We build automation for injection moulding shops and sell it from a catalogue. Customers with mid-size presses still take mouldings out by hand, and they ask for a top-entry take-out robot.

1. In one mould opening it takes out the moulding and its runner, and puts them down separately. Payload is 5 kg with the tool, and 0.5 kg for the runner.
2. It mounts on the fixed platen, whose top is 1,650 mm above the floor. The pad has six M16 holes: two rows 448 mm apart across the press, three holes at 60 mm pitch along the clamp axis, centred on the mould. The floor beside the press is free.
3. The sprue lies 385 mm below the platen's top. Along the clamp axis, measured from the pad's middle, mouldings sit 600 to 1,000 mm out and runners 200 to 650 mm.
4. Put-down points lie up to 1.5 m to one side of the mould's centre line. Some picks lie 250 mm to the other side.
5. Mouldings come out upright and must be laid flat.
6. The mould may stay open 2.5 s for the take-out. Positions repeat within 0.2 mm.
7. Nothing may rise above 4.3 m, under the crane. Mass is at most 400 kg.
8. Supply is single-phase 230 V, 2.8 kW, and air at 0.6 to 0.7 MPa. Signals follow EUROMAP 67.
9. On an emergency stop no arm falls and no part drops. The press must not close on an arm.
10. It runs three shifts in a warm, dusty shop, and is greased without dismantling.
11. We need 300 a year, as a middle-priced product. We are machine builders with a plate and frame shop. Tooling must pay back within a year's output, and two fitters with a crane build each robot.

The designer's answer:

**What the press asks for**

1. **Travel.** Put-down and far-side picks need 1,750 mm across the press. I give the carriage 1,940 mm between buffers, with controller limits 10 mm short of each. It reaches 1,670 mm one way and 250 mm the other.
2. **Loads.** My mass estimates, to be weighed:
   - carriage with both arm units, 96 kg, or about 102 kg loaded
   - main arm unit, 37 kg, of which 13 kg rises
   - runner unit, 18 kg, of which 6 kg rises

   Ramps are 5 m/s² sideways and 10 m/s² for both lifts.

**Standing over the mould**

3. **A beam on a riser and a floor post.** A beam held only by the platen would leave the floor free. Counting just its two 50 x 120 x 4 legs (I = 4.3 million mm⁴), 1,000 N at 1.63 m bends it 1.6 mm. With a post, the same load in the middle of a 1.8 m span bends it 0.13 mm. The post wins.
4. **A U-shaped beam.** A lower tube joins the legs, so the rack and energy chain run between two size 25 rails, 148 mm apart.
5. **Two arms on one kick beam.** A second kick beam would add a bracket, rails and weight to the carriage. Instead both slides share two size 20 rails and one fixed rack, each with its own pinion. Belts would need a separate run for each slide. The price is that the runner must lie about 400 mm nearer the platen than the cup faces when both arms work together. The runner reaches its far end only with the main arm parked outside it.
6. **One-piece arms.** A telescopic arm is shorter overhead but needs a second guide and belt stage. The plain main arm tops out at 3.89 m, under the 4.3 m limit, so it stays.

**Five driven axes**

7. **Force needed against force available**, before friction and rotor inertia. Force is motor torque x ratio x 0.93 / radius.

| Axis | Needed, N | Rated / peak, N | Speed, m/s |
|---|---|---|---|
| Traverse, 750 W, 5:1 | 102 x 5 = 510 | 445 / 1,334 | 1.57 |
| Main kick, 400 W, 8:1 | 42 x 5 = 210 | 378 / 1,134 | 0.98 |
| Runner kick, 200 W, 8:1 | 18.5 x 5 = 93 | 190 / 571 | 0.98 |
| Main lift, 750 W, 3:1 | 18 x 19.8 = 356 | 262 / 786 | 2.67 |
| Runner lift, 400 W, 3:1 | 6.5 x 19.8 = 129 | 139 / 417 | 2.67 |

   Traverse and main lift exceed their rating only while ramping. The traverse pinion loads its shaft with 1,334 / cos 20° = 1,420 N. The gearbox takes 4,800 N at mid-shaft, which leaves room for teeth that stand further out.
8. **Belts for lifting.** A 24 x 24 steel rack along the main arm's 1,292 mm rail would add over 5 kg to the 13 kg that rises. An AT5 belt avoids that. Its 450 N of tension exceeds the 356 N that the lift needs, so the slack side stays tight in normal work.
9. **Brakes.** The loaded main arm asks 18 x 9.81 x 0.0255 / 3 = 1.5 N m at its motor. Both lift motors have spring brakes, whose holding torque must still be specified, with a margin over this.
10. **Backlash.** Shims of 0.1 to 0.5 mm behind each rack change the play by up to 2 x 0.4 x tan 20° = 0.29 mm.

**Laying the part flat**

11. **An air wrist.** Only two positions are needed, so a servo would put a motor and its cable at the arm's end for nothing. A 56 mm piston on a 16 mm rack rod turns a pinion of 20 mm pitch radius. At 0.49 MPa and 90% efficiency it gives 998 N, or 20 N m. With 5 kg at 183 mm the wrist needs 9 N m at rest and 18 N m at 10 m/s². The margin is thin and rests on an assumed efficiency, so the regulator must not be set lower. If the wrist sags in a test with 5 kg, the lift's ramp with the tool flat must come down.
12. **End stops.** Two hydraulic absorbers stop the swing. The piston stays 1 mm off both cylinder ends.
13. **Holding.** Four 32 mm cups at 80 kPa hold 257 N, about 180 N in shear. A 4.4 kg part asks 87 N. The runner asks 0.5 x 19.8 = 10 N, and toothed vee fingers close on it with 45 N. Without check valves both parts would drop if the air failed. One in the ejector shuts in the cups' vacuum, and one in the runner's valve block shuts in the gripper's air. A spring that closes both jaws with 45 N would need 90 N, and the gripper's 16 mm piston, with 0.49 x 201 = 98 N before friction, could hardly open against it. An air blast from the ejector frees the cups at the put-down.

**Stopping, and keeping the press open**

14. **Overrun.** At full speed the carriage carries 0.5 x 102 x 1.57² = 126 J. The drive may still push with its 1,334 N over some 60 mm, adding 80 J, so an end block must take 206 J. At about 1 J/cm³ a 55 x 45 x 50 block would be full at 124 J, and 55 x 45 x 80 mm takes only 198 J. The end blocks measure 55 x 48 x 80 mm and take 211 J by the same rough figure; the far-side reach can spare no more length. Being 5 J over doesn't show that they hold: the buffer maker's figure and the weighed carriage must confirm it, or the traverse's top speed must come down. I estimate 12 kN on the end plate, which would bring 15 mm of its S355 steel to about its yield. This needs a test with the chosen buffer. The end plates are 20 mm thick, which cuts their stress to (15 / 20)² = 56%.
15. **Stop circuit.** The drives brake under power, then the contactors open and the brakes engage. Check valves lock the wrist, while vacuum and grip stay on. The press is released only when two switches see the drop-zone cam, or two see raised arms.
16. **Lines.** Energy chains serve the traverse, main kick and main lift. A conduit feeds the runner unit, and a hanging hose feeds its gripper. The cabinet stands beside the beam on two outriggers, and has a filtered fan.

**Making 300 a year**

- Riser, beam and post: laser-cut plate, sawn tube and flat bar in S235, welded. Rail pads are faced afterwards, because welding moves them.
- Kick beam and arms: 6063 extrusions. Each uses over 360 m a year; whether that pays for a die isn't costed yet. The kick beam's four windows shrink toward the root, where bending is greatest.
- Carriage and slide plates: 6061, milled with ridges that align the guide blocks.
- Large covers: thermoformed ABS with 3° draft, on one raised tool each.
- Light brackets, trough and cabinet body: laser-cut and bent sheet.
- Pinions: 16MnCr5, hobbed and case-hardened.
- Bought: servos, gearboxes, rails, racks, belts, chains, valves, absorbers and controls.

**Building and servicing it**

1. Bolt the riser to the platen, then add beam and post.
2. Fit rails, rack, blocks and carriage, then end plates and buffers.
3. Mount the kick beam, then each slide with its drives.
4. Lower in the arms, and clamp and tension the belts at their anchors.
5. Add wrist, tool and gripper, then chains, valves and cabinet.
6. Wire, test the stop circuit and close the covers.

Guide blocks and wrist have grease nipples. Some block screws lie under other pieces, so changing those blocks means partial dismantling.

**Check against the brief**

1. Moulding and runner in one opening: met where the runner lies at least 400 mm nearer the platen than the moulding and draws back with it, or 520 mm nearer if it stays while the cups draw back 120 mm; missed for closer pairs. A runner at 650 mm can't come out together with a moulding at 1,000 mm. Such pairs need a cranked gripper plate that sets the fingers nearer the cups, here by 60 mm so that the gap switch stays clear, and both arms must draw back together; its bending and its room beside the wrist have to be worked out. Other moulds keep the straight plate, because the cranked one reaches no nearer than 159 + 60 = 219 mm. Separate put-downs: met. Payload: cups, gripper and lifts carry it by calculation, but the wrist's 20 N m against 18 N m has to be proved. In a 5 m/s² kick the lowered main arm bends an estimated 2.7 mm at the mould's centre, so it must settle before gripping.
2. Platen pad: met, with six M16 bolts in two rows 448 mm apart, at 60 mm pitch.
3. Sprue height 1,265 mm: met; the vee in the fingers reaches 1,259 mm, only 6 mm spare. Clamp axis: met, about 560 to 1,104 mm for cup faces and 159 to about 700 mm for the runner; not all at once. At about 560 and 700 mm the gap switch between the slides trips. So a moulding at 600 mm leaves the cups only 40 mm to draw back; the 120 mm reckoned under 6 needs one at 680 mm or more. The buyer must say what draw the nearer mouldings need; if it is more than they have, the slides must become narrower.
4. Sideways reach: met, 1,670 and 250 mm.
5. Laying flat: met, 90°.
6. Open time: met by calculation, about 2.2 s (lowering 0.65, two 120 mm kicks 0.62, gripping 0.3, raising 0.65). Each kick ramp lasts one full swing of the arm, 2π√(0.0027 / 5) = 0.146 s, to leave it still. At 5 m/s² that gives 0.73 m/s, and a kick takes 0.12 / 0.73 + 0.146 = 0.31 s. Waiting for one more swing would still end at about 2.4 s. With the runner lift at 8 m/s², 0.13 s slower, that wait would overrun 2.5 s. The time is to be tested. Repeatability: to be tested.
7. Height: met, 3.89 m. Mass: estimated at 320 kg, perhaps 360 kg; to be weighed.
8. Air: met, the regulator is set to 0.49 MPa and gets at least 0.6. Signals: EUROMAP 67 plug and interface are in the model; their exchange with a press is to be tested. Power: motors at 2,500 W and controls at 144 W make 2,644 W before losses. It stays under 2.8 kW only if the axes don't all run at rating together; to be measured.
9. Emergency stop and press release: to be tested. If the air itself fails, check valves lock the wrist and keep cups and gripper holding; for how long has to be tested.
10. Greasing: nipples are fitted, but reaching each one with a grease gun is to be tested. Heat, dust and three-shift life: to be tested.
11. Volume: the processes suit 300 a year. Tooling payback and price: not costed, which must be done before release. Two fitters with a crane: their hours per robot have to be worked out.

The model below doesn't have the cranked plate yet, which holds up its release.

design.py (build123d, millimetres) builds the pieces and their assembly, and ends with product, the parts list, where each made piece names the folder of its shop programs. Its other words: bodies: what moves as one, the first standing still; joins: how the copies of a body hold; joints: a tree, each at 0 in the pose drawn; stops: copies that meet at the end of a range; couples: gears, screws, belts and cables; followers: pushed along until they touch; cables: drawn only; order: each copy with the way it comes from, and how far; show: about six seconds of the product at work; stands: false if it is held, hung or bolted down; mounted: what a wall, door or bench holds; part_of: the larger machine; carries: the load of its use; yearly: how many are made in a year; spec: the ratings, loads, sizes and flows of such a product; drives: what moves each axis; tools: tool points with their payload; unit: two parts of one bought reducer or screw; tolerances: datums, sizes and fits that matter, by piece. Part 1 of 6:

FILE: design.py
"""Top-entry take-out robot for an injection moulding machine: five servo axes, an air wrist and a runner gripper."""

import math
from collections import defaultdict, namedtuple
from functools import cache

from build123d import *


def grid(us, vs):
    return [(u, v) for u in us for v in vs]


def row(count, pitch, middle=0):
    return [middle + (k - (count - 1) / 2) * pitch for k in range(count)]


def ring(circle, centre=(0, 0)):
    return grid(*(row(2, circle / math.sqrt(2), c) for c in centre))


# ---------------------------------------------------------------- Catalogue sizes
Thread = namedtuple("Thread", "pitch clear head key sink")  # ISO 261, ISO 273, ISO 4762
METRIC = {3: Thread(0.5, 3.4, 5.5, 2.5, 6.5), 4: Thread(0.7, 4.5, 7, 3, 7.5), 5: Thread(0.8, 5.5, 8.5, 4, 9.5), 6: Thread(1, 6.6, 10, 5, 11),
          8: Thread(1.25, 9, 13, 6, 15), 10: Thread(1.5, 11, 16, 8, 18), 12: Thread(1.75, 13.5, 18, 10, 20), 16: Thread(2, 17.5, 24, 14, 26),
          20: Thread(2.5, 22, 30, 17, 33)}
Guide = namedtuple("Guide", "rail_w rail_h screw sink block_w height block_l gap across along tap tap_depth")
GUIDES = {15: Guide(15, 15, 4, 5.3, 34, 28, 61, 4.3, 26, 26, 4, 5), 20: Guide(20, 17.5, 5, 8.5, 44, 30, 77, 4.6, 32, 36, 5, 6),
          25: Guide(23, 22, 6, 9, 48, 36, 84, 5.5, 35, 35, 6, 8)}  # profile rails and blocks, ISO 12090
RAIL_PITCH = 60
Flange = namedtuple("Flange", "spigot circle screw shaft shaft_l")
MOTOR_FACES = {60: Flange(50, 70, 5, 14, 30), 80: Flange(70, 90, 6, 19, 40)}
GEAR_FACES = {60: Flange(40, 52, 5, 14, 35), 80: Flange(60, 70, 6, 20, 40)}
GEAR_L, GEAR_RING = {60: 72, 80: 93}, {60: 21, 80: 29}
GEAR_RADIAL = {60: 3200, 80: 4800}  # N that the output's taper roller bearings carry at mid-shaft
SPIGOT_H, SHOULDER, MOTOR_FLANGE, GEAR_ADAPTER, GEAR_TAP, SHAFT_TAP = 3, 4, 8, 28, 10, 16
PLANETS, HUB_COLLAR, HUB_SCREW = (-34, -20), 24, (5, 11)  # clamping hub: collar over the shaft; its screw off the shaft and behind the face
ANGLE_BACK, ANGLE_UP = 100, 140  # angle gearbox: output face to input axis, output axis to motor face
ENCODER_L, SOCKET_D, SOCKET_L, SOCKET_OFF = 24, 20, 40, 14
Key = namedtuple("Key", "w length shaft_depth hub_depth")
KEYS, KEY_START = {60: Key(5, 25, 3, 2.3), 80: Key(6, 28, 3.5, 2.8)}, 7  # DIN 6885
Motor = namedtuple("Motor", "size length brake watts torque grams")
Drive = namedtuple("Drive", "motor ratio")
DRIVES = {"traverse": Drive(Motor(80, 110, 0, 750, 2.39, 2400), 5),
          "main kick": Drive(Motor(60, 76, 0, 400, 1.27, 1200), 8),
          "main vertical": Drive(Motor(80, 110, 50, 750, 2.39, 3000), 3),
          "runner kick": Drive(Motor(60, 56, 0, 200, 0.64, 850), 8),
          "runner vertical": Drive(Motor(60, 76, 36, 400, 1.27, 1700), 3)}
EFFICIENCY, OVERLOAD, MOTOR_RPM = 0.93, 3, 3000
BEARINGS = {6900: (10, 13.8, 22, 6), 6005: (25, 32, 47, 12)}  # bore, inner ring, outside, width
MODULE, PINION_TEETH, BACKLASH, PRESSURE_ANGLE = 2, 25, 0.1, 20
PINION_R, TOOTH_PITCH = MODULE * PINION_TEETH / 2, math.pi * MODULE
Pinion = namedtuple("Pinion", "hub start end floor washer")
PINIONS, WASHER_T = {60: Pinion(28, 20, 42, 35.5, 22), 80: Pinion(36, 30, 52, 41, 28)}, 3
RACK_SIDE, RACK_HOLE, RACK_SINK, RACK_PITCH = 24, 14, 7, 125  # holes stand RACK_HOLE behind the pitch line
RACK_SHIM = 0.3  # between a rack and its datum ridge; chosen from 0.1 to 0.5 to set the backlash
BELT_PITCH, BELT_TOOTH, BELT_LAND, BELT_BACK, PULLEY_TEETH, PULLEY_FLANGE = 5, 1.2, 0.6, 0.9, 32, 1.5  # AT5
BELT_TIP, BELT_FLANK = 2.5, 25  # an AT5 tooth's width at its tip, and the lean of each flank, ISO 17396
BELT_ROOT = BELT_TIP + 2 * BELT_TOOTH * math.tan(math.radians(BELT_FLANK))
PULLEY_R = BELT_PITCH * PULLEY_TEETH / math.tau
Chain = namedtuple("Chain", "w h")
WIDE_CHAIN, SLIM_CHAIN = Chain(60, 35), Chain(40, 25)
CHAIN_R, CHAIN_PITCH, CHAIN_SIDE, CHAIN_BAR = 100, 45, 5, 4
SHOE_L, SHOE_LIFT, SHOE_HOLES = 50, 4, 26  # a chain's end bracket
Buffer = namedtuple("Buffer", "d length thread")
BlockBuffer = namedtuple("BlockBuffer", "w h length thread")
BIG_BUFFER, KICK_BUFFER, BUFFER_THREAD = BlockBuffer(55, 48, 80, 8), Buffer(30, 30, 6), 12
SWITCH_D, SWITCH_L = 8, 40  # inductive switch, M8 x 1
SPACER_STUDS, SPACER_FLATS = {3: 6, 4: 6, 5: 8}, {3: 5.5, 4: 7, 5: 8}
CLINCH_NUTS, CLINCH_SHANK = {3: (4.2, 6.3, 1.5), 4: (5.4, 7.9, 2), 5: (6.4, 8.7, 2), 6: (8.7, 11, 4)}, 0.9  # hole, body, height
STANDOFF_D, STUD, RIVET_NUT = 7.1, (5, 12), (6, 10)  # clinch standoff M4, clinch stud M5, blind rivet nut M4
TERMINAL_T, TERMINAL_L, TERMINAL_D = 0.8, 17, 4.5  # ring terminal M5
BUSH_D, BUSH_BORE, BUSH_L = 17.5, 15.2, 8  # cable bush
LEAD_IN, PRESS = 0.5, 0.012  # chamfer at fits; interference of pressed seats, on the diameter

# ---------------------------------------------------------------- Traverse beam (origin: its underside, over the riser)
BEAM_Z, BEAM_NEAR, BEAM_FAR = 2226, -2100, 400
BULKHEAD_T, END_T = 12, 20
BEAM_MID, TUBE_L = (BEAM_NEAR + BEAM_FAR) / 2, BEAM_FAR - BEAM_NEAR - 2 * BULKHEAD_T
Tube = namedtuple("Tube", "w h wall r")
LEG, SPINE, POST, POST_NECK = Tube(50, 120, 4, 8), Tube(100, 70, 3, 6), Tube(90, 90, 4, 8), Tube(80, 80, 3, 6)
LEG_X, BEAM_SIDE = (SPINE.w + LEG.w) / 2, SPINE.w / 2 + LEG.w
LEG_SEAM, LEG_SEAM_Z, LEG_HOLE = (1, 3), 89, 9  # the groove along the beam's side; holes under the rail screws
PAD_T, FACING, RAIL_PAD_W, RACK_PAD_W = 14, 1, 40, 70  # FACING comes off the short seats after welding
PAD_BAR, PAD_SHOULDER = 20, 4  # the long pads keep 6 for the beam's bow
PAD_TOP, RAIL_X, TRAVERSE_RAIL_L = LEG.h + PAD_T, 74, 2440
TRAVERSE_RACK_X, TRAVERSE_RACK_Y, TRAVERSE_RACK_TEETH = 26, -2011, 330  # the pinion stays in mesh while a buffer gives
END_HALF, END_LOW, NOTCH = 108, -10, (-50, 55, 70)
END_OUTLINE = [(-END_HALF, END_LOW), (END_HALF, END_LOW), (END_HALF, 144), (NOTCH[1], 144), (NOTCH[1], NOTCH[2]), (NOTCH[0], NOTCH[2]), (NOTCH[0], 207), (-END_HALF, 207)]
BULKHEAD_TOP, END_SLOT, END_SLOT_Z = 138, (72, 22), 40
END_SCREWS, END_DRAIN, END_DRAINS = grid((-88, 88), (125,)) + grid((-55, 55), (14,)), (18, 48), grid((-83, 83), (END_LOW,))
END_BUFFER, VENTS = [(-64, 182.5)], grid((-LEG_X, LEG_X), (60,))
CHAIN_X, SPINE_SLOT, SPINE_SLOT_Y = -13, (56, 130), -815
CAM_T, CAM_Y, CAM_Z = 6, (-1750, -700), (100, 166)  # marks the drop zone, clear of the platens

# ---------------------------------------------------------------- Riser (origin: the platen's top) and post (origin: the floor)
PLATEN_Z, RISER_SEAT_T = 1650, 19
RISER_H, RISER_T, RISER_HALF, RISER_LEFT, RISER_RIGHT = BEAM_Z - RISER_SEAT_T - PLATEN_Z, 5, 195, -100, 96
RISER_WAIST, WEB_INSET = (20, 305), 10
FOOT_T, FOOT_X, FOOT_HALF, FOOT_WINDOW = 24, (-112, 68), 250, (-78, -10, 150)
HEAD_X, HEAD_HALF, HEAD_WINDOW = (-108, 104), 245, (-70, 55, 160)
PLATEN_BOLTS = grid(row(3, 60, -22), (-224, 224))  # M16 in the press's robot pad
SEAT_W, RISER_SEAT_L, RISER_SEAT_Y = 184, 60, 220
SEAT_BOLTS = grid(row(4, 46), (0,))
RISER_BOLTS = [(x, y) for x, _ in SEAT_BOLTS for y in (-RISER_SEAT_Y, RISER_SEAT_Y)]
POST_Y, POST_SEAT_L, POST_HEAD_T, SOLE_Z, SOLE_T = -2018, 110, 12, 54, 20  # the foot levels 10 either way
POST_BOLTS = grid((-68, 68), (-30, 30))
POST_TOP, POST_JOINT, POST_OVERLAP = BEAM_Z - PAD_T - POST_HEAD_T, 1970, 350  # overlap of the two tubes
POST_CLAMPS, POST_SIDES, WELD_NUT_H = grid((0,), (1675, 1915)), ("+X", "-X", "+Y", "-Y"), 6.5
POST_PIN, POST_PIN_AT = (12, 7.5), [(0, 1645)]  # a spring pin carries the load, the clamp screws take up the play
POST_VENT, POST_VENT_AT = 6, [(0, 1879)]
STOP_LEAD_AT, BUTTON_Z, BUTTON_PLATE, BUTTON_HOLE = (20, -44), 1400, 60, 25  # the stop button faces the drop zone; its lead runs inside the post
BUTTON_SCREWS = grid((-23, 23), (-23, 23))
FOOT_D, FOOT_PAD_T, FOOT_BELL, FOOT_STUD, FOOT_NUT = 100, 14, 34, 90, 10

# ---------------------------------------------------------------- Trough (in the beam's frame)
TROUGH_X, TROUGH_Y, TROUGH_LOW, TROUGH_TOP, THIN = (-92, 302), (-1920, -620), -80, -2, 2
TROUGH_KNEE = (200, -30)  # x where the floor ends, z where its sloping side turns upright
OUTRIGGER_T, OUTRIGGER_FLANGE, OUTRIGGER_HOLE = 4, 42, 28
OUTRIGGER_YS, OUTRIGGER_SEAT = (TROUGH_Y[0], -1590), (125, 396)
TROUGH_SCREW_XS = row(3, 115, (TROUGH_X[0] + TROUGH_KNEE[0]) / 2)
TROUGH_SCREWS = grid(TROUGH_SCREW_XS, [*(y + OUTRIGGER_HOLE for y in OUTRIGGER_YS), TROUGH_Y[1] - OUTRIGGER_HOLE])
TROUGH_SLITS, SLIT = grid(row(11, 115, sum(TROUGH_Y) / 2), (-36,)), (12, 56)
TROUGH_LID_Y = (-1476, TROUGH_Y[1])
TROUGH_LID_SCREWS = grid(row(3, 380, sum(TROUGH_LID_Y) / 2), (-14,))
Inlet = namedtuple("Inlet", "x w h depth hole")
INLET_Z = -32
INLETS = {"Mains plug": Inlet(80, 40, 36, 60, 24), "Press plug": Inlet(168, 84, 50, 70, 30), "Pendant plug": Inlet(18, 30, 30, 40, 16),
          "Air inlet": Inlet(248, 24, 24, 14, 16)}
FRAME_EARTH = [(-60, INLET_Z)]
DUCT_X, DUCT_BACK, DUCT_Z, DUCT_FRONT = (110, 224), -100, (30, 518), (-290, -425)  # in the riser's frame
DUCT_SCREWS, WEB_X = grid((-178, -140), (70, 260)), RISER_WAIST[0] - WEB_INSET
DUCT_FLANGE, DUCT_COVER_SCREWS = 30, grid((DUCT_BACK - 18,), row(3, 210, sum(DUCT_Z) / 2))
DUCT_TIES = [(-288, 70), (-401, 480)]
DUCT_LANES = {"Pendant plug": 130, "Mains plug": 150, "Press plug": 192}
REGULATOR, REGULATOR_PORT, REGULATOR_AT, REGULATOR_HOLES = 40, 32, (sum(DUCT_X) / 2, 400), grid((-26, 26), (32,))  # behind the duct
REGULATOR_SCREWS = [(REGULATOR_AT[0] + x, REGULATOR_AT[1] + z) for x, z in REGULATOR_HOLES]
INLET_SCREWS = {name: grid(row(2, i.w + 12, i.x), (INLET_Z,)) for name, i in INLETS.items()}

# ---------------------------------------------------------------- Cabinet (origin: its body's lower left front corner)
CABINET_AT = (118, -1940, 24)  # in the beam's frame
CABINET_W, CABINET_L, CABINET_WALL, RIDGE, ROOF_ANGLE, CABINET_BEVEL = 308, 460, 326, (42, 370), 20, 25
ROOF_LIP, DOOR_FLANGE, LID_L, LID_LIP, LID_HOLE = 30, 26, 283, 42, 19
ROOF_L = (CABINET_W - RIDGE[0]) / math.cos(math.radians(ROOF_ANGLE))


def roof(along, above=0):
    c, s = math.cos(math.radians(ROOF_ANGLE)), math.sin(math.radians(ROOF_ANGLE))
    return RIDGE[0] + along * c + above * s, RIDGE[1] - along * s + above * c


CABINET_OUTLINE = [(0, 0), (CABINET_W - THIN - CABINET_BEVEL, 0), (CABINET_W - THIN, CABINET_BEVEL), (CABINET_W - THIN, roof(ROOF_L)[1]), RIDGE, (0, CABINET_WALL)]
CABINET_BOLT_XS = (42, 250)
CABINET_BOLTS = grid(CABINET_BOLT_XS, [y + OUTRIGGER_HOLE - CABINET_AT[1] for y in OUTRIGGER_YS])
DOOR_SCREWS = grid((17, CABINET_L - 17), (80, 225))
LID_SCREWS = grid((LID_HOLE, ROOF_L - LID_HOLE), row(3, 190, CABINET_L / 2))
SKIN, DRAFT, RIM_GAP, SPOT_FACE = 2.5, 3, 0.6, (10.5, 0.5)  # formed covers: mean wall, draft, gap at the rim, screw seats
FRONT_DEPTH, PANEL_DEPTH, GRILLE_SUNK = 35 + SKIN, 48, 6
PANEL = [(156, -16, 22), (264, -16, 22), (264, 228, 14), (156, 267, 12)]
GRILLES = [[(38, 22, 8), (118, 22, 8), (118, 184, 8), (38, 184, 8)], [(38, 214, 8), (118, 214, 8), (118, 282, 8), (38, 311, 8)]]
GRILLE_X, GRILLE_SLOT = 78, (60, 5.5)
GRILLE_SLOTS = grid((GRILLE_X,), [*row(13, 11, 103), *row(5, 11, 249)])
FRONT_SCREWS = [(22, 199), (137, 30), (137, 255), (284, 130)]
FAN_AT, FAN_SIDE, FAN_T, FAN_HOLES, FAN_HUB = (208, 110), 120, 25, 105, 44  # blows along the free side of the cabinet
FAN_SCREWS = grid(*(row(2, FAN_HOLES, c) for c in FAN_AT))
OUTLET, OUTLETS = (60, 5), grid(row(3, 70, 140), row(12, 10, 225))  # the cooling air leaves behind the servo drives
ENTRY, ENTRY_AT, ENTRY_ROW = (112, 40), (122, 420), 13  # cable entry in the floor
ISOLATOR_AT, ISOLATOR_D, ISOLATOR_L, ISOLATOR_PLATE, ISOLATOR_HOLES = (250, 100), 44, 50, 64, 48  # main switch in the back wall
ISOLATOR_SCREWS = grid(*(row(2, ISOLATOR_HOLES, c) for c in ISOLATOR_AT))
PANEL_X, PANEL_Y, PANEL_TOP, PANEL_FOOT = 16, (32, 452), 312, 56  # mounting plate
Device = namedtuple("Device", "y z w h depth")
DIN_RAILS = {"Upper DIN rail": (159, 255, 246), "Lower DIN rail": (101, 120, 130)}  # 35 x 7.5, EN 60715
DIN_W, DIN_H, TAB_T = 35, 7.5, 3
DIN_SCREWS = {name: grid(row(2, length - 30, y), (z,)) for name, (y, z, length) in DIN_RAILS.items()}
DEVICES = {"Breaker": Device(58, 255, 36, 85, 70), "Contactor": Device(101, 255, 45, 70, 80), "Safety relay": Device(195, 255, 45, 95, 110),
           "Power supply": Device(250, 255, 60, 100, 115), "Mains filter": Device(63, 120, 46, 90, 70), "Controller": Device(127, 120, 70, 100, 95)}
CONTACTOR_PITCH, PANEL_SCREWS = 47, grid((100, 380), (302,))
PANEL_STUDS, FLOOR_STUD, DOOR_STUD, LID_STUD = grid(row(4, 44, 136), (45,)), [(170, 70)], [(230, 70)], [(140, 230)]  # earth studs
AMPLIFIERS = {"Three-axis drive": Device(332, 185, 88, 170, 175), "Two-axis drive": Device(415, 185, 66, 170, 175)}
AMPLIFIER_SCREWS = {name: grid(row(2, a.w - 40, a.y), row(2, a.h + 14, a.z)) for name, a in AMPLIFIERS.items()}
RESISTOR = Device(225, 200, 40, 150, 20)  # on the floor: x, y, across, along, high
RESISTOR_SCREWS = grid((RESISTOR.y,), row(2, RESISTOR.h + 14, RESISTOR.z))
FILTER, FILTER_MAT = Device(*FAN_AT, 124, 124, 12), (118, 6)  # on the front wall, behind the raised panel
FILTER_SCREWS = grid((FILTER.y,), row(2, FILTER.h + 14, FILTER.z))
BOARD, BOARD_T, BOARD_LIFT, CABINET_BOARD = (100, 70), 1.6, 10, (228, 120)
BOARD_HOLES = grid(row(2, BOARD[0] - 10), row(2, BOARD[1] - 10))
BOARD_PLUGS, BOARD_PLUG_H, PLUG_PITCH = {"bus": (-22, 27), "valves": (18, 27), "sensors": (12, -27)}, 8.6, 3.81

# ---------------------------------------------------------------- Carriage (origin: its plate's top, on the beam's middle)
CARRIAGE_T, CARRIAGE_HALF, CARRIAGE_Y = 20, 114, (-340, 60)
CARRIAGE_Z = BEAM_Z + PAD_TOP + GUIDES[25].height + CARRIAGE_T
TRAVERSE_BLOCKS, TRAVERSE_SINK = grid((-RAIL_X, RAIL_X), (-290, 10)), 6.5
CARRIAGE_RIDGE = (44, RAIL_X - GUIDES[25].block_w / 2)  # datum for the master rail's blocks
TRAVERSE_RANGE = (BEAM_NEAR + BIG_BUFFER.length - CARRIAGE_Y[0], BEAM_FAR - BIG_BUFFER.length - CARRIAGE_Y[1])
TRAVERSE_MOTOR = (TRAVERSE_RACK_X - PINION_R, -265)
CARRIAGE_WINDOW = (-28, 42, -150, 0)
ZONE_SWITCHES = grid((BEAM_SIDE + CAM_T / 2,), (-30, 0))  # two channels
TOW_T, TOW_W, TOW_FOOT, TOW_SHOE_Y = 4, 50, 14, 166  # the bracket that tows the traverse chain
TOW_SCREWS = grid(row(2, 28, CHAIN_X), (28,))
TRAVERSE_BEND = (CHAIN_X, 340, BEAM_Z + SPINE.h + SHOE_LIFT + WIDE_CHAIN.h / 2 + CHAIN_R)
TRAVERSE_LEGS, TRAVERSE_SHOE_Y = (1035, 190), -545
TOW_TOP = TRAVERSE_BEND[2] + CHAIN_R - WIDE_CHAIN.h / 2 - SHOE_LIFT - CARRIAGE_Z

# ---------------------------------------------------------------- Kick beam (origin: the middle height of its back, over the beam's middle)
KICK_Y, KICK_Z, KICK_X, KICK_HALF, KICK_D = -105, 2530, (-1124, 100), 95, 60
KICK_BACK, KICK_WALL, KICK_WEB, KICK_BOSS = 10, 5, (69, 73), 12
KICK_RAIL_Z, KICK_RAIL_L, KICK_RAIL_X = 81, 1036, -604
KICK_RACK_X, KICK_RACK_Z, KICK_RACK_TEETH = -985, 35, 142
KICK_RIDGE, KICK_SHOULDER = (KICK_RACK_Z - MODULE + RACK_SIDE + RACK_SHIM, KICK_RAIL_Z - GUIDES[20].rail_w / 2), 3  # datum for rack and upper rail
WINDOW_X, WINDOW_W, WINDOW_PITCH, WINDOW_LOW = -1080, 75, 98, -66
WINDOW_TOPS = [(58, 53), (51, 39), (34, 19), (11, -9)]
WINDOWS = [[(x, WINDOW_LOW), (x + WINDOW_W, WINDOW_LOW), (x + WINDOW_W, right), (x, left)]
           for x, (left, right) in zip(range(WINDOW_X, 0, WINDOW_PITCH), WINDOW_TOPS)]
FEED_Z = TRAVERSE_BEND[2] + CHAIN_R - KICK_Z
FEED_IN, FEED_OUT, FEED_OUT_AT, FEED_R = (58, 32), (84, 24), (-504, -53), 8  # cable ways; the way out lies under the saddle's sweep
MOTOR_FEED, MOTOR_FEED_AT = (28, 28), (TRAVERSE_MOTOR[0], FEED_Z + 5)  # passes the motor lead's plugs
GLAND_AT, GLAND_D, ELBOW_R, ELBOW_D = (-347, -32), 25, 30, 34  # leaves the conduit slack at the far end of the runner's kick
CONDUIT_D, CONDUIT_R, CONDUIT_TOP, CONDUIT_X = 28.5, 86, 425, -28  # corrugated conduit NW 23: outside, bend, top of its loop, entry in the junction box; the loop is widened to bend it
GLAND_SCREWS = grid((GLAND_AT[0] - 22,), row(2, 20, GLAND_AT[1]))
CAP_T = 10
CAP_SCREWS = grid((-KICK_BACK / 2,), row(4, 32)) + grid((KICK_BOSS / 2 - KICK_D,), (-KICK_RAIL_Z, KICK_RAIL_Z))
CAP_EAR = (56, 20)  # meets the main slide's buffer
BRACKET_XS, BRACKET_W, BRACKET_WALL, BRACKET_R, BRACKET_LOW = (-60, 75), 40, 20, 9, CARRIAGE_Z - KICK_Z
BRACKET = [(-88, BRACKET_LOW, 2), (160, BRACKET_LOW, 2), (160, -KICK_HALF, 2), (130, -KICK_HALF, BRACKET_R), (56, 70, BRACKET_R), (56, 92, 4), (0, 92, 2), (0, -KICK_HALF, 0), (-88, -KICK_HALF, 2)]
BRACKET_FLOOR, BRACKET_TIE = -32, 40  # a tie bolt close behind the kick beam takes the overhang's pull off the toes
BRACKET_VOID = [(BRACKET_WALL, BRACKET_FLOOR), (86, BRACKET_FLOOR), (44, 62), (BRACKET_WALL, 62)]
BRACKET_TOES, BRACKET_DOWEL, BRACKET_ZS = (-76, 147), 60, row(4, 32)
SHELF_X, SHELF_D, SHELF_LOW, SHELF_TOP = (-1008, -126), 85, -99, -71
SHELF_SCREWS = grid(row(5, 205, sum(SHELF_X) / 2), (-KICK_RAIL_Z,))
KICK_BEND = (-888, -105, SHELF_LOW + THIN + SHOE_LIFT + WIDE_CHAIN.h / 2 + CHAIN_R)
KICK_LEGS, KICK_SHOE_X = (315, 315), -795
PLATE_T, BACK_T = 4, 6  # bent brackets, and the plates behind the covers
HOOD_DEPTH, HOOD_EDGE, HOOD_LOW = 160 + SKIN, 10, BRACKET_LOW + 2
HOOD = [(-121, HOOD_LOW - 40, 20), (100, HOOD_LOW - 40, 20), (100, 116, 24), (-4, 158, 28), (-121, 10, 30)]  # at its rim; trimmed at HOOD_LOW
HOOD_VENTS, VENT = grid((-5,), row(3, 50, -38)), (66, 6.5)
SLOPE_VENT, SLOPE_VENTS, SLOPE_VENT_DEPTH = (36, 11), grid((-46,), (-112, -56)), 12  # in the hood's sloping side, from its top corner
SLOPE_ANGLE = math.degrees(math.atan2(HOOD[3][1] - HOOD[4][1], HOOD[3][0] - HOOD[4][0]))
HOOD_SLOPE = Pos(HOOD[3][0], 0, HOOD[3][1]) * Rot(0, -SLOPE_ANGLE, 0)
HOOD_POSTS, HOOD_BACK_SCREWS = [(-88, -79), (68, -79), (68, 60), (-88, -12)], grid((-92, 40), (-40, 15))
Crown = namedtuple("Crown", "at angle length lip")
HOOD_CROWN, CROWN_BACK, CROWN_FLANGE = Crown((-6, 162), 22, 112, 44), 22, 30
HOOD_CROWN_SCREWS = grid((30, 80), (-CROWN_BACK,))

# ---------------------------------------------------------------- Slides (origin: the plate's front, before the arm, at the kick beam's middle)
SLIDE_Y, SLIDE_T = KICK_Y + GUIDES[20].height, 15
KICK_MOTOR_Z = KICK_RACK_Z - PINION_R
SLIDE_SHOULDER, KICK_DATUM = 2.5, (KICK_RAIL_Z + GUIDES[20].block_w / 2, 108)  # ridges on both faces square each arm to the kick beam
BLOCK_SINKS = {15: 7, 20: 8}  # leave a 12 mm screw 1 short of its block's thread
BUFFER_NOTCH, BUFFER_Z = 34, -40
BELT_X, BELT_Y, IDLER_R, IDLER_W, IDLER_BORE = -50, 42, 20, 28, 19
IDLER_X, IDLER_RISE = BELT_X - BELT_BACK - IDLER_R, PULLEY_R + BELT_BACK + IDLER_R
GEAR_PLATE_Y, GEAR_PLATE_T, PILLAR_D, AXLE_COLLAR, AXLE_WASHER = 58, 12, 16, 13, 1.6
AXLE_BORE, SIGHT_SLOT, SIGHT_SLOT_AT = 6.2, (16, 64), (-44, -170)
STOP_X, STOP_H, STOP_DOWEL, BUFFER_SOLE = (-46, -24), 40, (8, 20), 5
DOWEL_POSITION = 0.02  # zone for the holes of a stop bar's two dowels, which each piece has reamed in one set-up
Stop = namedtuple("Stop", "buffer screws dowels")  # length of a stop bar's buffers, pitch of its screws and of its dowels
Side = namedtuple("Side", "x gear guide belt kick_blocks arm_blocks pulley pillars switch outline kick lift arm_z arm_l arm_d anchors motor ridge stop")
SIDES = {
    "main": Side(x=-545, gear=80, guide=20, belt=25, kick_blocks=(-55, 55), arm_blocks=(58, 223), pulley=(-120, 200), pillars=(-168, 32), switch=(-26, -128),
                 outline=[(-94, -104), (-36, -104), (-36, -148), (40, -148), (40, -104), (93, -104), (93, 280), (-150, 280), (-180, 256), (-180, 140), (-94, 108)],
                 kick=(-470, 130), lift=(-800, 200), arm_z=2210, arm_l=1467, arm_d=60, anchors=(88, 1433), motor=(56, KICK_MOTOR_Z), ridge=(22, 25), stop=Stop(60, 54, 119)),
    "runner": Side(x=-176, gear=60, guide=15, belt=16, kick_blocks=(-71, 42), arm_blocks=(-39, 25), pulley=(-90, -7), pillars=(-122, 36), switch=(-34, -124),
                   outline=[(-131, -104), (-82, -104), (-82, -278), (-54, -344), (4, -344), (4, -104), (80, -104),
                            (80, 108), (40, 108), (40, 178), (-76, 178), (-76, 108), (-131, 108)],
                   kick=(-600, 5), lift=(-730, 320), arm_z=2065, arm_l=1327, arm_d=40, anchors=(33, 1293), motor=(52, KICK_MOTOR_Z), ridge=(-23, -17), stop=Stop(40, 30, 60))}
MAIN, RUNNER = SIDES.values()
# Each kick buffer stands in a notch of its slide: the way it looks, the x of what it meets at the end of the stroke, and its z
KICK_BUFFERS = {"main": [("-X", KICK_X[0] - MAIN.x - MAIN.kick[0], 0), ("+X", RUNNER.x + RUNNER.outline[0][0] - MAIN.x - MAIN.kick[1], BUFFER_Z)],
                "runner": [("+X", BRACKET_XS[0] - BRACKET_W / 2 - RUNNER.x - RUNNER.kick[1], BUFFER_Z)]}
OVERTRAVEL, SWITCH_GAP = 10, 1.5  # the controller's limits lie OVERTRAVEL short of the buffers
SLIDE_WINDOW, SLIDE_WINDOW_AT = (26, 76), (41, 150)
BRIDGE_Y, BRIDGE_X, BRIDGE_FLANGE = -181, (-135, -6), 28  # carries the valves in front of the chain
BRIDGE_Z = KICK_BEND[2] + CHAIN_R + WIDE_CHAIN.h / 2 + SHOE_LIFT
BRIDGE_SCREWS, BRIDGE_SHOE_X = grid((-122, -92, -16), (BRIDGE_Z + 19,)), -82
BRIDGE_TONGUE = [(BRIDGE_X[1], -120), (130, -62, 4), (130, -34, 4), (BRIDGE_X[1], -26)]  # trips the gap switch 40 before the slides meet
VALVE_PLATE_SCREWS = grid(row(3, 40, -66), (BRIDGE_Z + 19,))
TUBE_SLOT, TUBE_SLOT_AT, SWITCH_WAY = (36, 10), (-18, 181.5), [(-22, -122)]
BRIDGE_WINDOW, BRIDGE_WINDOW_AT = (34, 24), (0, 123)
COVER_DEPTH, COVER_EDGE = 110 + SKIN, 12
COVER = [(-150, -140, 22), (36, -140, 22), (36, 202, 26), (-240, 161, 22), (-240, 92, 40), (-150, 5, 110)]  # at its rim
COVER_VENTS, COVER_POSTS = grid((-57,), row(4, 57, -3)), [(-120, -112), (6, -112), (6, 70), (-140, 55)]
COVER_CROWN = Crown((-238, 166), -8.5, 272, 48)
COVER_CROWN_SCREWS = grid((50, 254), (-CROWN_BACK,))
SLIDE_BOARD = (-160, 112)
MANIFOLD, EJECTOR, RUNNER_VALVE = Device(-70, 10, 76, 64, 55), Device(-85, -85, 20, 60, 62), Device(-18, 20, 76, 80, 48)  # x, z, wide, high, deep
EJECTOR_XS = (EJECTOR.y, EJECTOR.y + 40)
MANIFOLD_SCREWS = grid((MANIFOLD.y,), row(2, MANIFOLD.h + 14, MANIFOLD.z))
EJECTOR_SCREWS = grid(EJECTOR_XS, row(2, EJECTOR.h + 14, EJECTOR.z))
RUNNER_VALVE_SCREWS = grid((RUNNER_VALVE.y,), row(2, RUNNER_VALVE.h + 14, RUNNER_VALVE.z))
SADDLE_X, SADDLE_Y, SADDLE_Z, SADDLE_LOW = (-76, 40), -98, 178, -34  # the runner slide's bracket over the kick beam
SADDLE_SCREWS, SADDLE_SINK, SADDLE_FINGER = grid((-56, 20), (SADDLE_Z - 22,)), 9, (-162, -64, -32)
JUNCTION = Device(-42, -48, 68, 50, 36)  # on the saddle: x, y, along, across, high
JUNCTION_SCREWS = grid((JUNCTION.y,), row(2, JUNCTION.h + 14, JUNCTION.z))
GAP_SWITCH = [(SADDLE_FINGER[0] + 12, sum(SADDLE_FINGER[1:]) / 2)]

# ---------------------------------------------------------------- Arms (origin: the middle of the lower front edge)
ARM_W, ARM_FRONT, ARM_WALL, ARM_BOSS, ARM_END_TAP, ARM_CAP_T = 40, 9, 3.5, 11, 13, 8
ANCHOR_H, ANCHOR_Y, ANCHOR_SINK, ANCHOR_TRAVEL, ANCHOR_TAP = 48, (-24, 18), 7, 5, 14
ANCHOR_SCREWS, ANCHOR_END = grid((-10, 10), (-12, 12)), [(-34, -12)]
ANCHOR_JACK, JACK_L = [(0, -8)], 20  # a set screw in the arm's cap backs the upper anchor against its buffer
FLAG_X, FLAG_L, FLAG_SCREWS = (-42, -14), 80, grid((-34, -22), (-12,))  # keeps the main home switch covered from lift 80 to the top
GROOVES, GROOVE, GROOVE_DEPTH, GROOVE_Y = row(11, BELT_PITCH), (28, 3), 1.4, -3  # take the belt's teeth; the outer two run out at the anchor's ends
GROOVE_FLARE, GROOVE_FLANK = 0.4, 30  # each groove opens toward its mouth for the root of an AT5 tooth
CLAMP_T, CLAMP_SCREWS = 6, grid(row(2, 34, GROOVE_Y), (-12.5, 12.5))
HOSE_OUT_Z, HOSE_IN_Z, HOSE_Y = 45, 565, 20
HOSE_D, HOSE_POST, HOSE_POST_L, HOSE_LEG = 8, (-64, 28), 30, (-30, 196)  # the gripper's hose; its clip on the gear plate; x and y of its rising leg in the slide's frame
HOSE_CLIP_W, HOSE_CLIP_T, HOSE_CLIP_EYE, HOSE_CLIP_REACH = 9, 1, 12, 14
LUG_T, LUG_Z = 6, 1040  # the plate that carries the chain's moving end
LUG_SCREWS = grid((-13,), (-36, 36))  # in the arm's screw boss
LIFT_CHAIN_X = -28
LIFT_BEND = (LIFT_CHAIN_X, SLIDE_T + GUIDES[20].height + SIDES["main"].arm_d + LUG_T + SHOE_LIFT + SLIM_CHAIN.h / 2 + CHAIN_R, 850)  # in the slide's frame
LIFT_LEGS, LIFT_SHOE_Z = (540, 540), 420
MAST_X, MAST_Z, MAST_FLANGE = (-68, 58), (110, 725), 92
MAST_Y = LIFT_BEND[1] + CHAIN_R + SLIM_CHAIN.h / 2 + SHOE_LIFT
MAST_KNEE, MAST_FALL, MAST_WINDOW = 240, 52, (140, 290, 390, 660)
MAST_SCREWS, MAST_LIP = grid((80,), row(3, 50, 180)), (30, 290)  # the lip's edge and its lower end
SPAR_SIDE, SPAR_L, SPAR_SINK = 25, 300, 8.5  # carries the mast's web against the kick
SPAR_AT = (MAST_X[1] + PLATE_T + SPAR_SIDE / 2, 262)
SPAR_SCREWS = grid(row(4, 82, 178), (SPAR_AT[1],))

# ---------------------------------------------------------------- Wrist and tool (origin: the pivot)
PIVOT = (-552, 0, 2047)
WRIST_X, WRIST_HALF, WRIST_Z = (-29, 57), 33, (-36, 148)
WRIST_TEETH, WRIST_FACE, WRIST_SWING = 20, 20, 90
WRIST_R = MODULE * WRIST_TEETH / 2
BORE_D, ROD_D, BORE_X, BORE_FLOOR, PLUG_T, PLUG_RIM = 56, 16, 24, 80, 12, (60, 3)  # the rod side lifts the tool
STROKE = WRIST_R * math.radians(WRIST_SWING)
PISTON_H, PISTON_STEP, ROD_END, ROD_FLAT, ROD_SEAL_Z = 22.5, (40, 5), -47, 16, 30
PISTON_Z = (BORE_FLOOR + 1, BORE_FLOOR + 1 + PISTON_H)  # 1 short of both cylinder ends, so that the shock absorbers are the stops
ROD_PILOT, ROD_TAP, PISTON_SINK = 4, 15, 12
SLEEVE_D, SLEEVE_PRESS, SLEEVE_RIM, SLEEVE_NOTCH = 20, 0.05, (24, 2), (-1.5, 18)  # the rack's bronze bush, cut away for the pinion
PISTON_SEAL, ROD_SEAL = (51, 3, 4), (13, 1.8, 2.5)  # O-ring bore, cord, groove width
MAGNET, MAGNET_SEAT = (30, 5), (30.5, 5.2)
PORTS = grid((0,), (BORE_FLOOR + 4, WRIST_Z[1] - PLUG_T - 4))
WRIST_SWITCHES = [(BORE_X - 22, 87), (BORE_X + 22, 118)]  # each lies along the bore, its reed 14 over its screw and level with the magnet
JOURNAL_Y, CIRCLIP = 16, (49.5, 1.75, 1.85)  # DIN 472 47: groove, thickness, groove width
CLIP_Y = JOURNAL_Y + BEARINGS[6005][3]
CHEEK_Y, CHEEK_R, CHEEK_BOSS, CHEEK_BORE, CHEEK_PILOT, CHEEK_DOWEL = (34, 44), 35, 31, 25.05, 5.3, [(-8, 0)]
STOP_R, STOP_PIN, ABSORBER_D, ABSORBER_L, ABSORBER_STROKE, ABSORBER_Y = 26, (8, 24), 12, 60, 10, 52  # behind the wrist
STOP_RISE = ABSORBER_STROKE / 2  # each pin passes the pivot's level at mid-stroke, so that it pushes along its plunger
STOP_PINS, ABSORBERS, STOP_FACE = [(-STOP_R, STOP_RISE), (STOP_RISE, -STOP_R)], grid((-STOP_R, STOP_R), (ABSORBER_Y,)), STOP_RISE + STOP_PIN[0] / 2
STOP_HEAD, STOP_HEAD_SEAT = (10.5, 1.8), (11, 2)  # the pins' heads are shut in between cheek and wrist body
HOLDER_HALF, HOLDER_Y, HOLDER_Z, HOLDER_PLAY = 37, (WRIST_HALF - 3, 62), (40, 56), 0.1  # keyed in a groove across the wrist body
HOLDER_SCREWS = grid((-9, 9), (sum(HOLDER_Z) / 2,))
FLAP_X, FLAP = (-60, -48), (2 * CHEEK_Y[1] + 4, 80)  # tool face with four M6 and two 6 mm pins
FLAP_SCREWS, TOOL_SCREWS, TOOL_PINS = grid(row(2, sum(CHEEK_Y)), (-20, 20)), grid((-18, 18), (-28, 28)), grid((0,), (-28, 28))
WRIST_BOLTS = grid((WRIST_X[0] + 7, WRIST_X[1] - 7), (7 - WRIST_HALF, WRIST_HALF - 7))
FLANGE_T, FLANGE_MARGIN, FLANGE_SINK = SIDES["main"].arm_z - PIVOT[2] - WRIST_Z[1], 5, 6
TOOL_T, TOOL_W, TOOL_Z = 8, 60, (-300, 42)
CUPS, CUP_D, CUP_REACH, STEM_D, STEM_BACK = grid((0,), row(4, 59, -183)), 32, 46, 10, 26
BARB_L, FITTING_H, FITTING_ARM = 6, 11, 14  # push-in fittings on the cup stems
GRIPPER, JAW_TRAVEL, JAW_Y, JAW = (20, 60, 42), 10, 16, (10, 5, 16)
GRIPPER_Y = PIVOT[1] - SLIDE_Y - SLIDE_T - GUIDES[RUNNER.guide].height  # in the plane of the cups, on the mould's centre line
GRIPPER_SCREWS = grid((0,), row(2, 28, GRIPPER_Y))
FINGER_T, FINGER_W, FINGER_L, FINGER_SCREWS = 6, 22, 42, grid((0,), (-5, -12))
VEE_Z, VEE_DEPTH, TOOTH_GAP, TOOTH_GAPS = -36, 3, (3, 24, 3.5), row(4, 5)  # a 90 degree vee closes round the sprue; slots across it leave five teeth


# ---------------------------------------------------------------- Features
WAYS = {"+X": (1, 0, 0), "-X": (-1, 0, 0), "+Y": (0, 1, 0), "-Y": (0, -1, 0), "+Z": (0, 0, 1), "-Z": (0, 0, -1)}
CUT, KEEP, HERE, MIDDLE = Mode.SUBTRACT, Mode.INTERSECT, (Location(),), [(0, 0)]


def across(axis, level):
    """The sketch plane across an axis; its coordinates are the other two, in the order x, y, z."""
    return {"X": Plane.YZ.offset(level), "Y": Plane.XZ.offset(-level), "Z": Plane.XY.offset(level)}[axis]


def frame(origin, x, z):
    return Location(Plane(origin, x_dir=WAYS[x], z_dir=WAYS[z]))


def facing(way, level, spots=MIDDLE):
    """Places on a face that looks that way, for holes and for the screws in them."""
    return [frame(across(way[1], level).from_local_coords(spot), "+Y" if way[1] == "X" else "+X", way) for spot in spots]


def box(u0, u1, v0, v1):
    return [(u0, v0), (u1, v0), (u1, v1), (u0, v1)]


def centred(w, h, at=(0, 0)):
    return box(at[0] - w / 2, at[0] + w / 2, at[1] - h / 2, at[1] + h / 2)


def outline(plane, corners, radius=0):
    """A sketch through corners (u, v) or (u, v, radius)."""
    points, ends = [Vector(c[:2]) for c in corners], []
    with BuildSketch(plane) as sketch:
        with BuildLine():
            for k, p in enumerate(points):
                r = corners[k][2] if len(corners[k]) > 2 else radius
                a, b = ((points[(k + step) % len(points)] - p).normalized() for step in (-1, 1))
                half = math.radians(a.get_angle(b)) / 2
                ends.append([p + side * (r / math.tan(half)) for side in (a, b)])
                if r:
                    ThreePointArc(ends[-1][0], p + (a + b).normalized() * (r / math.sin(half) - r), ends[-1][1])
            for (_, start), (end, _) in zip(ends, ends[1:] + ends[:1]):
                if (end - start).length > 1e-5:
                    Line(start, end)
        make_face()
    return sketch.sketch


def shifted(corners, by, closed=True):
    """The corners moved to the left of their path, and whether the path turns left at each."""
    points, out = [Vector(c[:2]) for c in corners], []
    for k, p in enumerate(points):
        before, after = (p - points[k - 1]).normalized(), (points[(k + 1) % len(points)] - p).normalized()
        if not closed and k in (0, len(points) - 1):
            before = after = after if k == 0 else before
        q = p + Vector(-before.Y - after.Y, before.X + after.X) * (by / (1 + before.dot(after)))
        out.append((q.X, q.Y, before.cross(after).Z > 0))
    return out


def inset(corners, by):
    return [(u, v, c[2] - by if left else c[2] + by) for c, (u, v, left) in zip(corners, shifted(corners, by))]


def pad(axis, start, end, corners, radius=0, mode=Mode.ADD):
    extrude(outline(across(axis, start), corners, radius), end - start, dir=WAYS["+" + axis], mode=mode)


def toothed(axis, start, end, corners):
    with BuildSketch(across(axis, start)) as sketch:
        Polygon(*corners, align=None)
    extrude(sketch.sketch, end - start, dir=WAYS["+" + axis])


def folded(axis, start, end, path, t, radius=None):
    """Sheet bent along a path, its metal to the left, the inside radius one thickness unless given."""
    r, other = radius or t, shifted(path, t, closed=False)
    bent = [0 < k < len(path) - 1 for k in range(len(path))]
    near = [(*p, b * (r + t * left)) for p, b, (_, _, left) in zip(path, bent, other)]
    far = [(u, v, b * (r + t * (not left))) for b, (u, v, left) in zip(bent, other)]
    pad(axis, start, end, near + far[::-1])


def slots(axis, start, end, size, spots):
    with BuildSketch(across(axis, start)) as sketch:
        with Locations(*spots):
            SlotOverall(max(size), min(size), rotation=90 * (size[1] > size[0]))
    extrude(sketch.sketch, end - start, dir=WAYS["+" + axis], mode=CUT)


def turned(profile, places=HERE, mode=Mode.ADD):
    """A profile (radius, z) revolved about the z of each place."""
    solid = revolve(outline(Plane.XZ, profile), Axis.Z, mode=Mode.PRIVATE)
    with Locations(*places):
        add(solid, mode=mode)


def barrel(d, start, end, places=HERE, mode=Mode.ADD, bore=0):
    turned(box(bore / 2, d / 2, start, end), places, mode)


def hexagon(flats, start, end, mode=Mode.ADD):
    with BuildSketch(Plane.XY.offset(start)) as sketch:
        RegularPolygon(flats / 2, 6, major_radius=False)
    extrude(sketch.sketch, end - start, mode=mode)


def drill(places, d, depth):
    barrel(d, -depth, 0, places, CUT)


def clear(places, thread, depth, sink=0):
    """Clearance holes, counterbored for socket heads if sink is given."""
    drill(places, METRIC[thread].clear, depth)
    if sink:
        drill(places, METRIC[thread].sink, sink)


def blind(places, d, depth, core=None):
    """Blind tapped holes, or reamed ones on a given core; the drill goes on past them."""
    r, floor = (core or round(d - METRIC[d].pitch, 1)) / 2, depth + (1 if core else 2.5 * METRIC[d].pitch)
    turned([(0, 0), (d / 2, 0), (d / 2, -depth), (r, -depth), (r, -floor), (0, -floor - 0.6 * r)], places, CUT)


def tube(section, axis, start, end):
    pad(axis, start, end, centred(section.w, section.h), section.r)
    pad(axis, start, end, centred(section.w - 2 * section.wall, section.h - 2 * section.wall), section.r - section.wall, CUT)


def gear_sink(size, thick):
    """The counterbore that leaves a gearbox's screw 8 in its thread."""
    return thick + 8 - gear_screw(size, thick)


def gear_screw(size, thick):
    return max(length for length in (12, 16, 20) if length - 8 < thick - GEAR_FACES[size].screw)


def gear_seat(size, way, level, centre, thick):
    """Spigot recess, passage for the hub, and screws sunk into the far side."""
    face, (seat,) = GEAR_FACES[size], facing(way, level, [centre])
    r, passage = face.spigot / 2, PINIONS[size].hub / 2 + 3
    turned([(0, 0), (r + LEAD_IN, 0), (r, -LEAD_IN), (r, -SHOULDER), (passage, -SHOULDER), (passage, -thick), (0, -thick)], [seat], CUT)
    clear([seat * p for p in facing("-Z", -thick, ring(face.circle))], face.screw, thick, gear_sink(size, thick))


def rail_holes(length, middle=0):
    return row(int((length - 20) // RAIL_PITCH) + 1, RAIL_PITCH, middle)


def rack_holes(teeth, start=0):
    length = teeth * TOOTH_PITCH
    return row(int((length - 40) // RACK_PITCH) + 1, RACK_PITCH, start + round(length / 2))


def block_holes(size, spots, upright=True):
    g = GUIDES[size]
    du, dv = (g.across, g.along) if upright else (g.along, g.across)
    return [hole for u, v in spots for hole in grid(row(2, du, u), row(2, dv, v))]


def drafted(corners, depth, edge, wall=0):
    """A body that narrows from its rim at y = 0 to a rounded face at -depth; with wall, the room inside it."""
    slope, past = math.tan(math.radians(DRAFT)), 10 if wall else -RIM_GAP
    with BuildPart() as body:
        extrude(outline(across("Y", past), inset(corners, wall - past * slope)), depth + past - wall, dir=WAYS["-Y"], taper=DRAFT)
        fillet(body.faces().sort_by(Axis.Y)[0].edges(), edge - wall)
    return body.part


def screw_seats(depth, spots, thread):
    """Spot-faced holes in a formed cover's face."""
    clear(facing("-Y", -depth, spots), thread, SKIN)
    drill(facing("-Y", -depth, spots), *SPOT_FACE)


def gear(teeth, start, end):
    """Involute teeth along z, the first on +x."""
    r, angle = MODULE * teeth / 2, math.radians(PRESSURE_ANGLE)
    base, root, tip = r * math.cos(angle), r - 1.25 * MODULE, r + MODULE

    def flank(radius, k, side):
        roll = math.acos(min(base / radius, 1))
        turn = k * math.tau / teeth + side * ((TOOTH_PITCH / 2 - BACKLASH) / (2 * r) + math.tan(angle) - angle - math.tan(roll) + roll)
        return radius * math.cos(turn), radius * math.sin(turn)

    with BuildSketch(Plane.XY.offset(start)) as sketch:
        with BuildLine():
            for k in range(teeth):
                for side in (-1, 1):
                    Line(flank(root, k, side), flank(base, k, side))
                    ThreePointArc(flank(base, k, side), flank(r, k, side), flank(tip, k, side))
                RadiusArc(flank(tip, k, -1), flank(tip, k, 1), -tip)
                RadiusArc(flank(root, k, 1), flank(root, k + 1, -1), -root)
        make_face()
    extrude(sketch.sketch, end - start, dir=WAYS["+Z"])


def rack_gap(at):
    """One tooth gap: (along, above the pitch line)."""
    half, lean = (TOOTH_PITCH / 2 + BACKLASH) / 2, math.tan(math.radians(PRESSURE_ANGLE))
    return [(at + side * (half + h * lean), h) for side, h in ((-1, MODULE), (-1, -1.25 * MODULE), (1, -1.25 * MODULE), (1, MODULE))]


# ---------------------------------------------------------------- Clinch parts in sheet, on the face away from the screw
ROOF, DOOR_X = Pos(RIDGE[0], 0, RIDGE[1]) * Rot(0, ROOF_ANGLE, 0), CABINET_W - THIN
OUTRIGGER_NUTS = {5: facing("+Z", TROUGH_LOW + THIN + OUTRIGGER_T, grid(TROUGH_SCREW_XS, (OUTRIGGER_HOLE,))),
                  6: facing("-Z", CABINET_AT[2] - OUTRIGGER_T, grid([CABINET_AT[0] + x for x in CABINET_BOLT_XS], (OUTRIGGER_HOLE,)))}

CLINCHED = {
    "Front outrigger": OUTRIGGER_NUTS,
    "Rear outrigger": OUTRIGGER_NUTS,
    "Inlet plate": {5: facing("+Z", TROUGH_LOW + THIN + OUTRIGGER_T, grid(TROUGH_SCREW_XS, (-OUTRIGGER_HOLE,)))},
    "Trough": {4: facing("-X", TROUGH_X[1] - THIN, TROUGH_LID_SCREWS)},
    "Drop duct": {4: facing("-Y", DUCT_BACK - THIN, REGULATOR_SCREWS), 5: facing("-X", DUCT_X[1] - 2 * THIN, DUCT_COVER_SCREWS)},
    "Cabinet body": {4: facing("-Z", 0, RESISTOR_SCREWS) + [ROOF * at for at in facing("-Z", -THIN, LID_SCREWS[:3])],
                     "standoff": facing("+X", 0, PANEL_SCREWS), "stud": facing("+Z", 0, FLOOR_STUD)},
    "Cabinet front wall": {4: facing("-X", DOOR_X - THIN, DOOR_SCREWS[:2]) + facing("-Y", 0, FAN_SCREWS) + facing("+Y", THIN, FRONT_SCREWS + FILTER_SCREWS)},
    "Cabinet back wall": {4: facing("-X", DOOR_X - THIN, DOOR_SCREWS[2:]) + facing("-Y", CABINET_L - THIN, ISOLATOR_SCREWS)},
    "Cabinet door": {4: [ROOF * at for at in facing("-Z", -THIN, LID_SCREWS[3:])], "stud": facing("-X", CABINET_W, DOOR_STUD)},
    "Cabinet lid": {"stud": facing("-Z", THIN, LID_STUD)},
    "Mounting plate": {3: facing("-X", PANEL_X - THIN, [(CABINET_BOARD[0] + u, CABINET_BOARD[1] + v) for u, v in BOARD_HOLES]),
                       4: facing("-X", PANEL_X - THIN, sum([*DIN_SCREWS.values(), *AMPLIFIER_SCREWS.values()], [])), "stud": facing("+X", PANEL_X - THIN, PANEL_STUDS)},
    "Chain shelf": {4: facing("-Z", SHELF_LOW, grid(row(2, SHOE_HOLES, KICK_SHOE_X), (KICK_BEND[1],)))},
    "Bridge": {5: facing("+Y", BRIDGE_Y + PLATE_T, VALVE_PLATE_SCREWS)},
    "Chain mast": {4: facing("+Y", MAST_Y + PLATE_T, grid((LIFT_CHAIN_X,), row(2, SHOE_HOLES, LIFT_SHOE_Z)))},
    "Saddle": {5: facing("-Y", -PLATE_T, SADDLE_SCREWS)}}
CLINCH_HOLES = {**{d: hole for d, (hole, _, _) in CLINCH_NUTS.items()}, "standoff": STANDOFF_D, "stud": STUD[0]}


def clinch_holes(name, t):
    for kind, places in CLINCHED[name].items():
        barrel(CLINCH_HOLES[kind], -t, t, places, CUT)


# ---------------------------------------------------------------- Riser and post
def make_riser_foot():
    with BuildPart() as p:
        pad("Z", 0, FOOT_T, box(*FOOT_X, -FOOT_HALF, FOOT_HALF), 12)
        pad("Z", 0, FOOT_T, box(*FOOT_WINDOW[:2], -FOOT_WINDOW[2], FOOT_WINDOW[2]), 20, CUT)
        clear(facing("+Z", FOOT_T, PLATEN_BOLTS), 16, FOOT_T)
    return p.part


def make_riser_shell():
    top = RISER_H - PAD_T
    with BuildPart() as p:
        folded("Z", FOOT_T, top, [(RISER_RIGHT, RISER_HALF), (RISER_LEFT, RISER_HALF), (RISER_LEFT, -RISER_HALF), (RISER_RIGHT, -RISER_HALF)], RISER_T, 6)
        pad("Y", -RISER_HALF, RISER_HALF, [(RISER_WAIST[0], FOOT_T), (RISER_RIGHT, FOOT_T), (RISER_RIGHT, top), RISER_WAIST], mode=CUT)
    return p.part


def make_riser_web():
    high, top = RISER_RIGHT - 2 * WEB_INSET, RISER_H - PAD_T
    with BuildPart() as p:
        folded("Y", RISER_T - RISER_HALF, RISER_HALF - RISER_T, [(WEB_X, FOOT_T), (WEB_X, RISER_WAIST[1]), (high, top - 35), (high, top)], RISER_T, 6)
        drill(facing("+X", WEB_X, DUCT_SCREWS), 5, RISER_T)
    return p.part


def make_riser_head():
    with BuildPart() as p:
        pad("Z", 0, PAD_T, box(*HEAD_X, -HEAD_HALF, HEAD_HALF), 8)
        pad("Z", 0, PAD_T, box(*HEAD_WINDOW[:2], -HEAD_WINDOW[2], HEAD_WINDOW[2]), 20, CUT)
        clear(facing("+Z", PAD_T, RISER_BOLTS), 12, PAD_T)
    return p.part


def make_riser_seat():
    with BuildPart() as p:
        pad("Z", -RISER_SEAT_T, 0, centred(SEAT_W, RISER_SEAT_L), 5)
        drill(facing("+Z", 0, SEAT_BOLTS), 12, RISER_SEAT_T)
    return p.part


def make_post_seat():
    with BuildPart() as p:
        pad("Z", -PAD_T, 0, centred(SEAT_W, POST_SEAT_L), 5)
        drill(facing("+Z", 0, POST_BOLTS), 10, PAD_T)
    return p.part


def make_post_head():
    with BuildPart() as p:
        pad("Z", 0, POST_HEAD_T, centred(SEAT_W, POST_SEAT_L), 5)
        clear(facing("+Z", POST_HEAD_T, POST_BOLTS + MIDDLE), 10, POST_HEAD_T)
    return p.part


def post_clamps(out):
    return [at for way in POST_SIDES for at in facing(way, out * sum(WAYS[way]), POST_CLAMPS)]


BUTTON = frame((0, POST.w / 2, BUTTON_Z), "+X", "+Y")
NECK_WAY = facing("+Y", POST_NECK.w / 2, [(STOP_LEAD_AT[0], BEAM_Z + STOP_LEAD_AT[1])])


def make_post():
    with BuildPart() as p:
        tube(POST, "Z", SOLE_Z + SOLE_T, POST_JOINT)
        clear(post_clamps(POST.w / 2), 8, POST.wall)
        drill(facing("-X", -POST.w / 2, POST_VENT_AT), POST_VENT, POST.wall)
        drill([BUTTON], BUTTON_HOLE, POST.wall)
        drill([BUTTON * at for at in facing("+Z", 0, BUTTON_SCREWS)], 4, POST.wall)
        drill(facing("+Y", POST.w / 2, POST_PIN_AT), POST_PIN[0], POST.w)
    return p.part
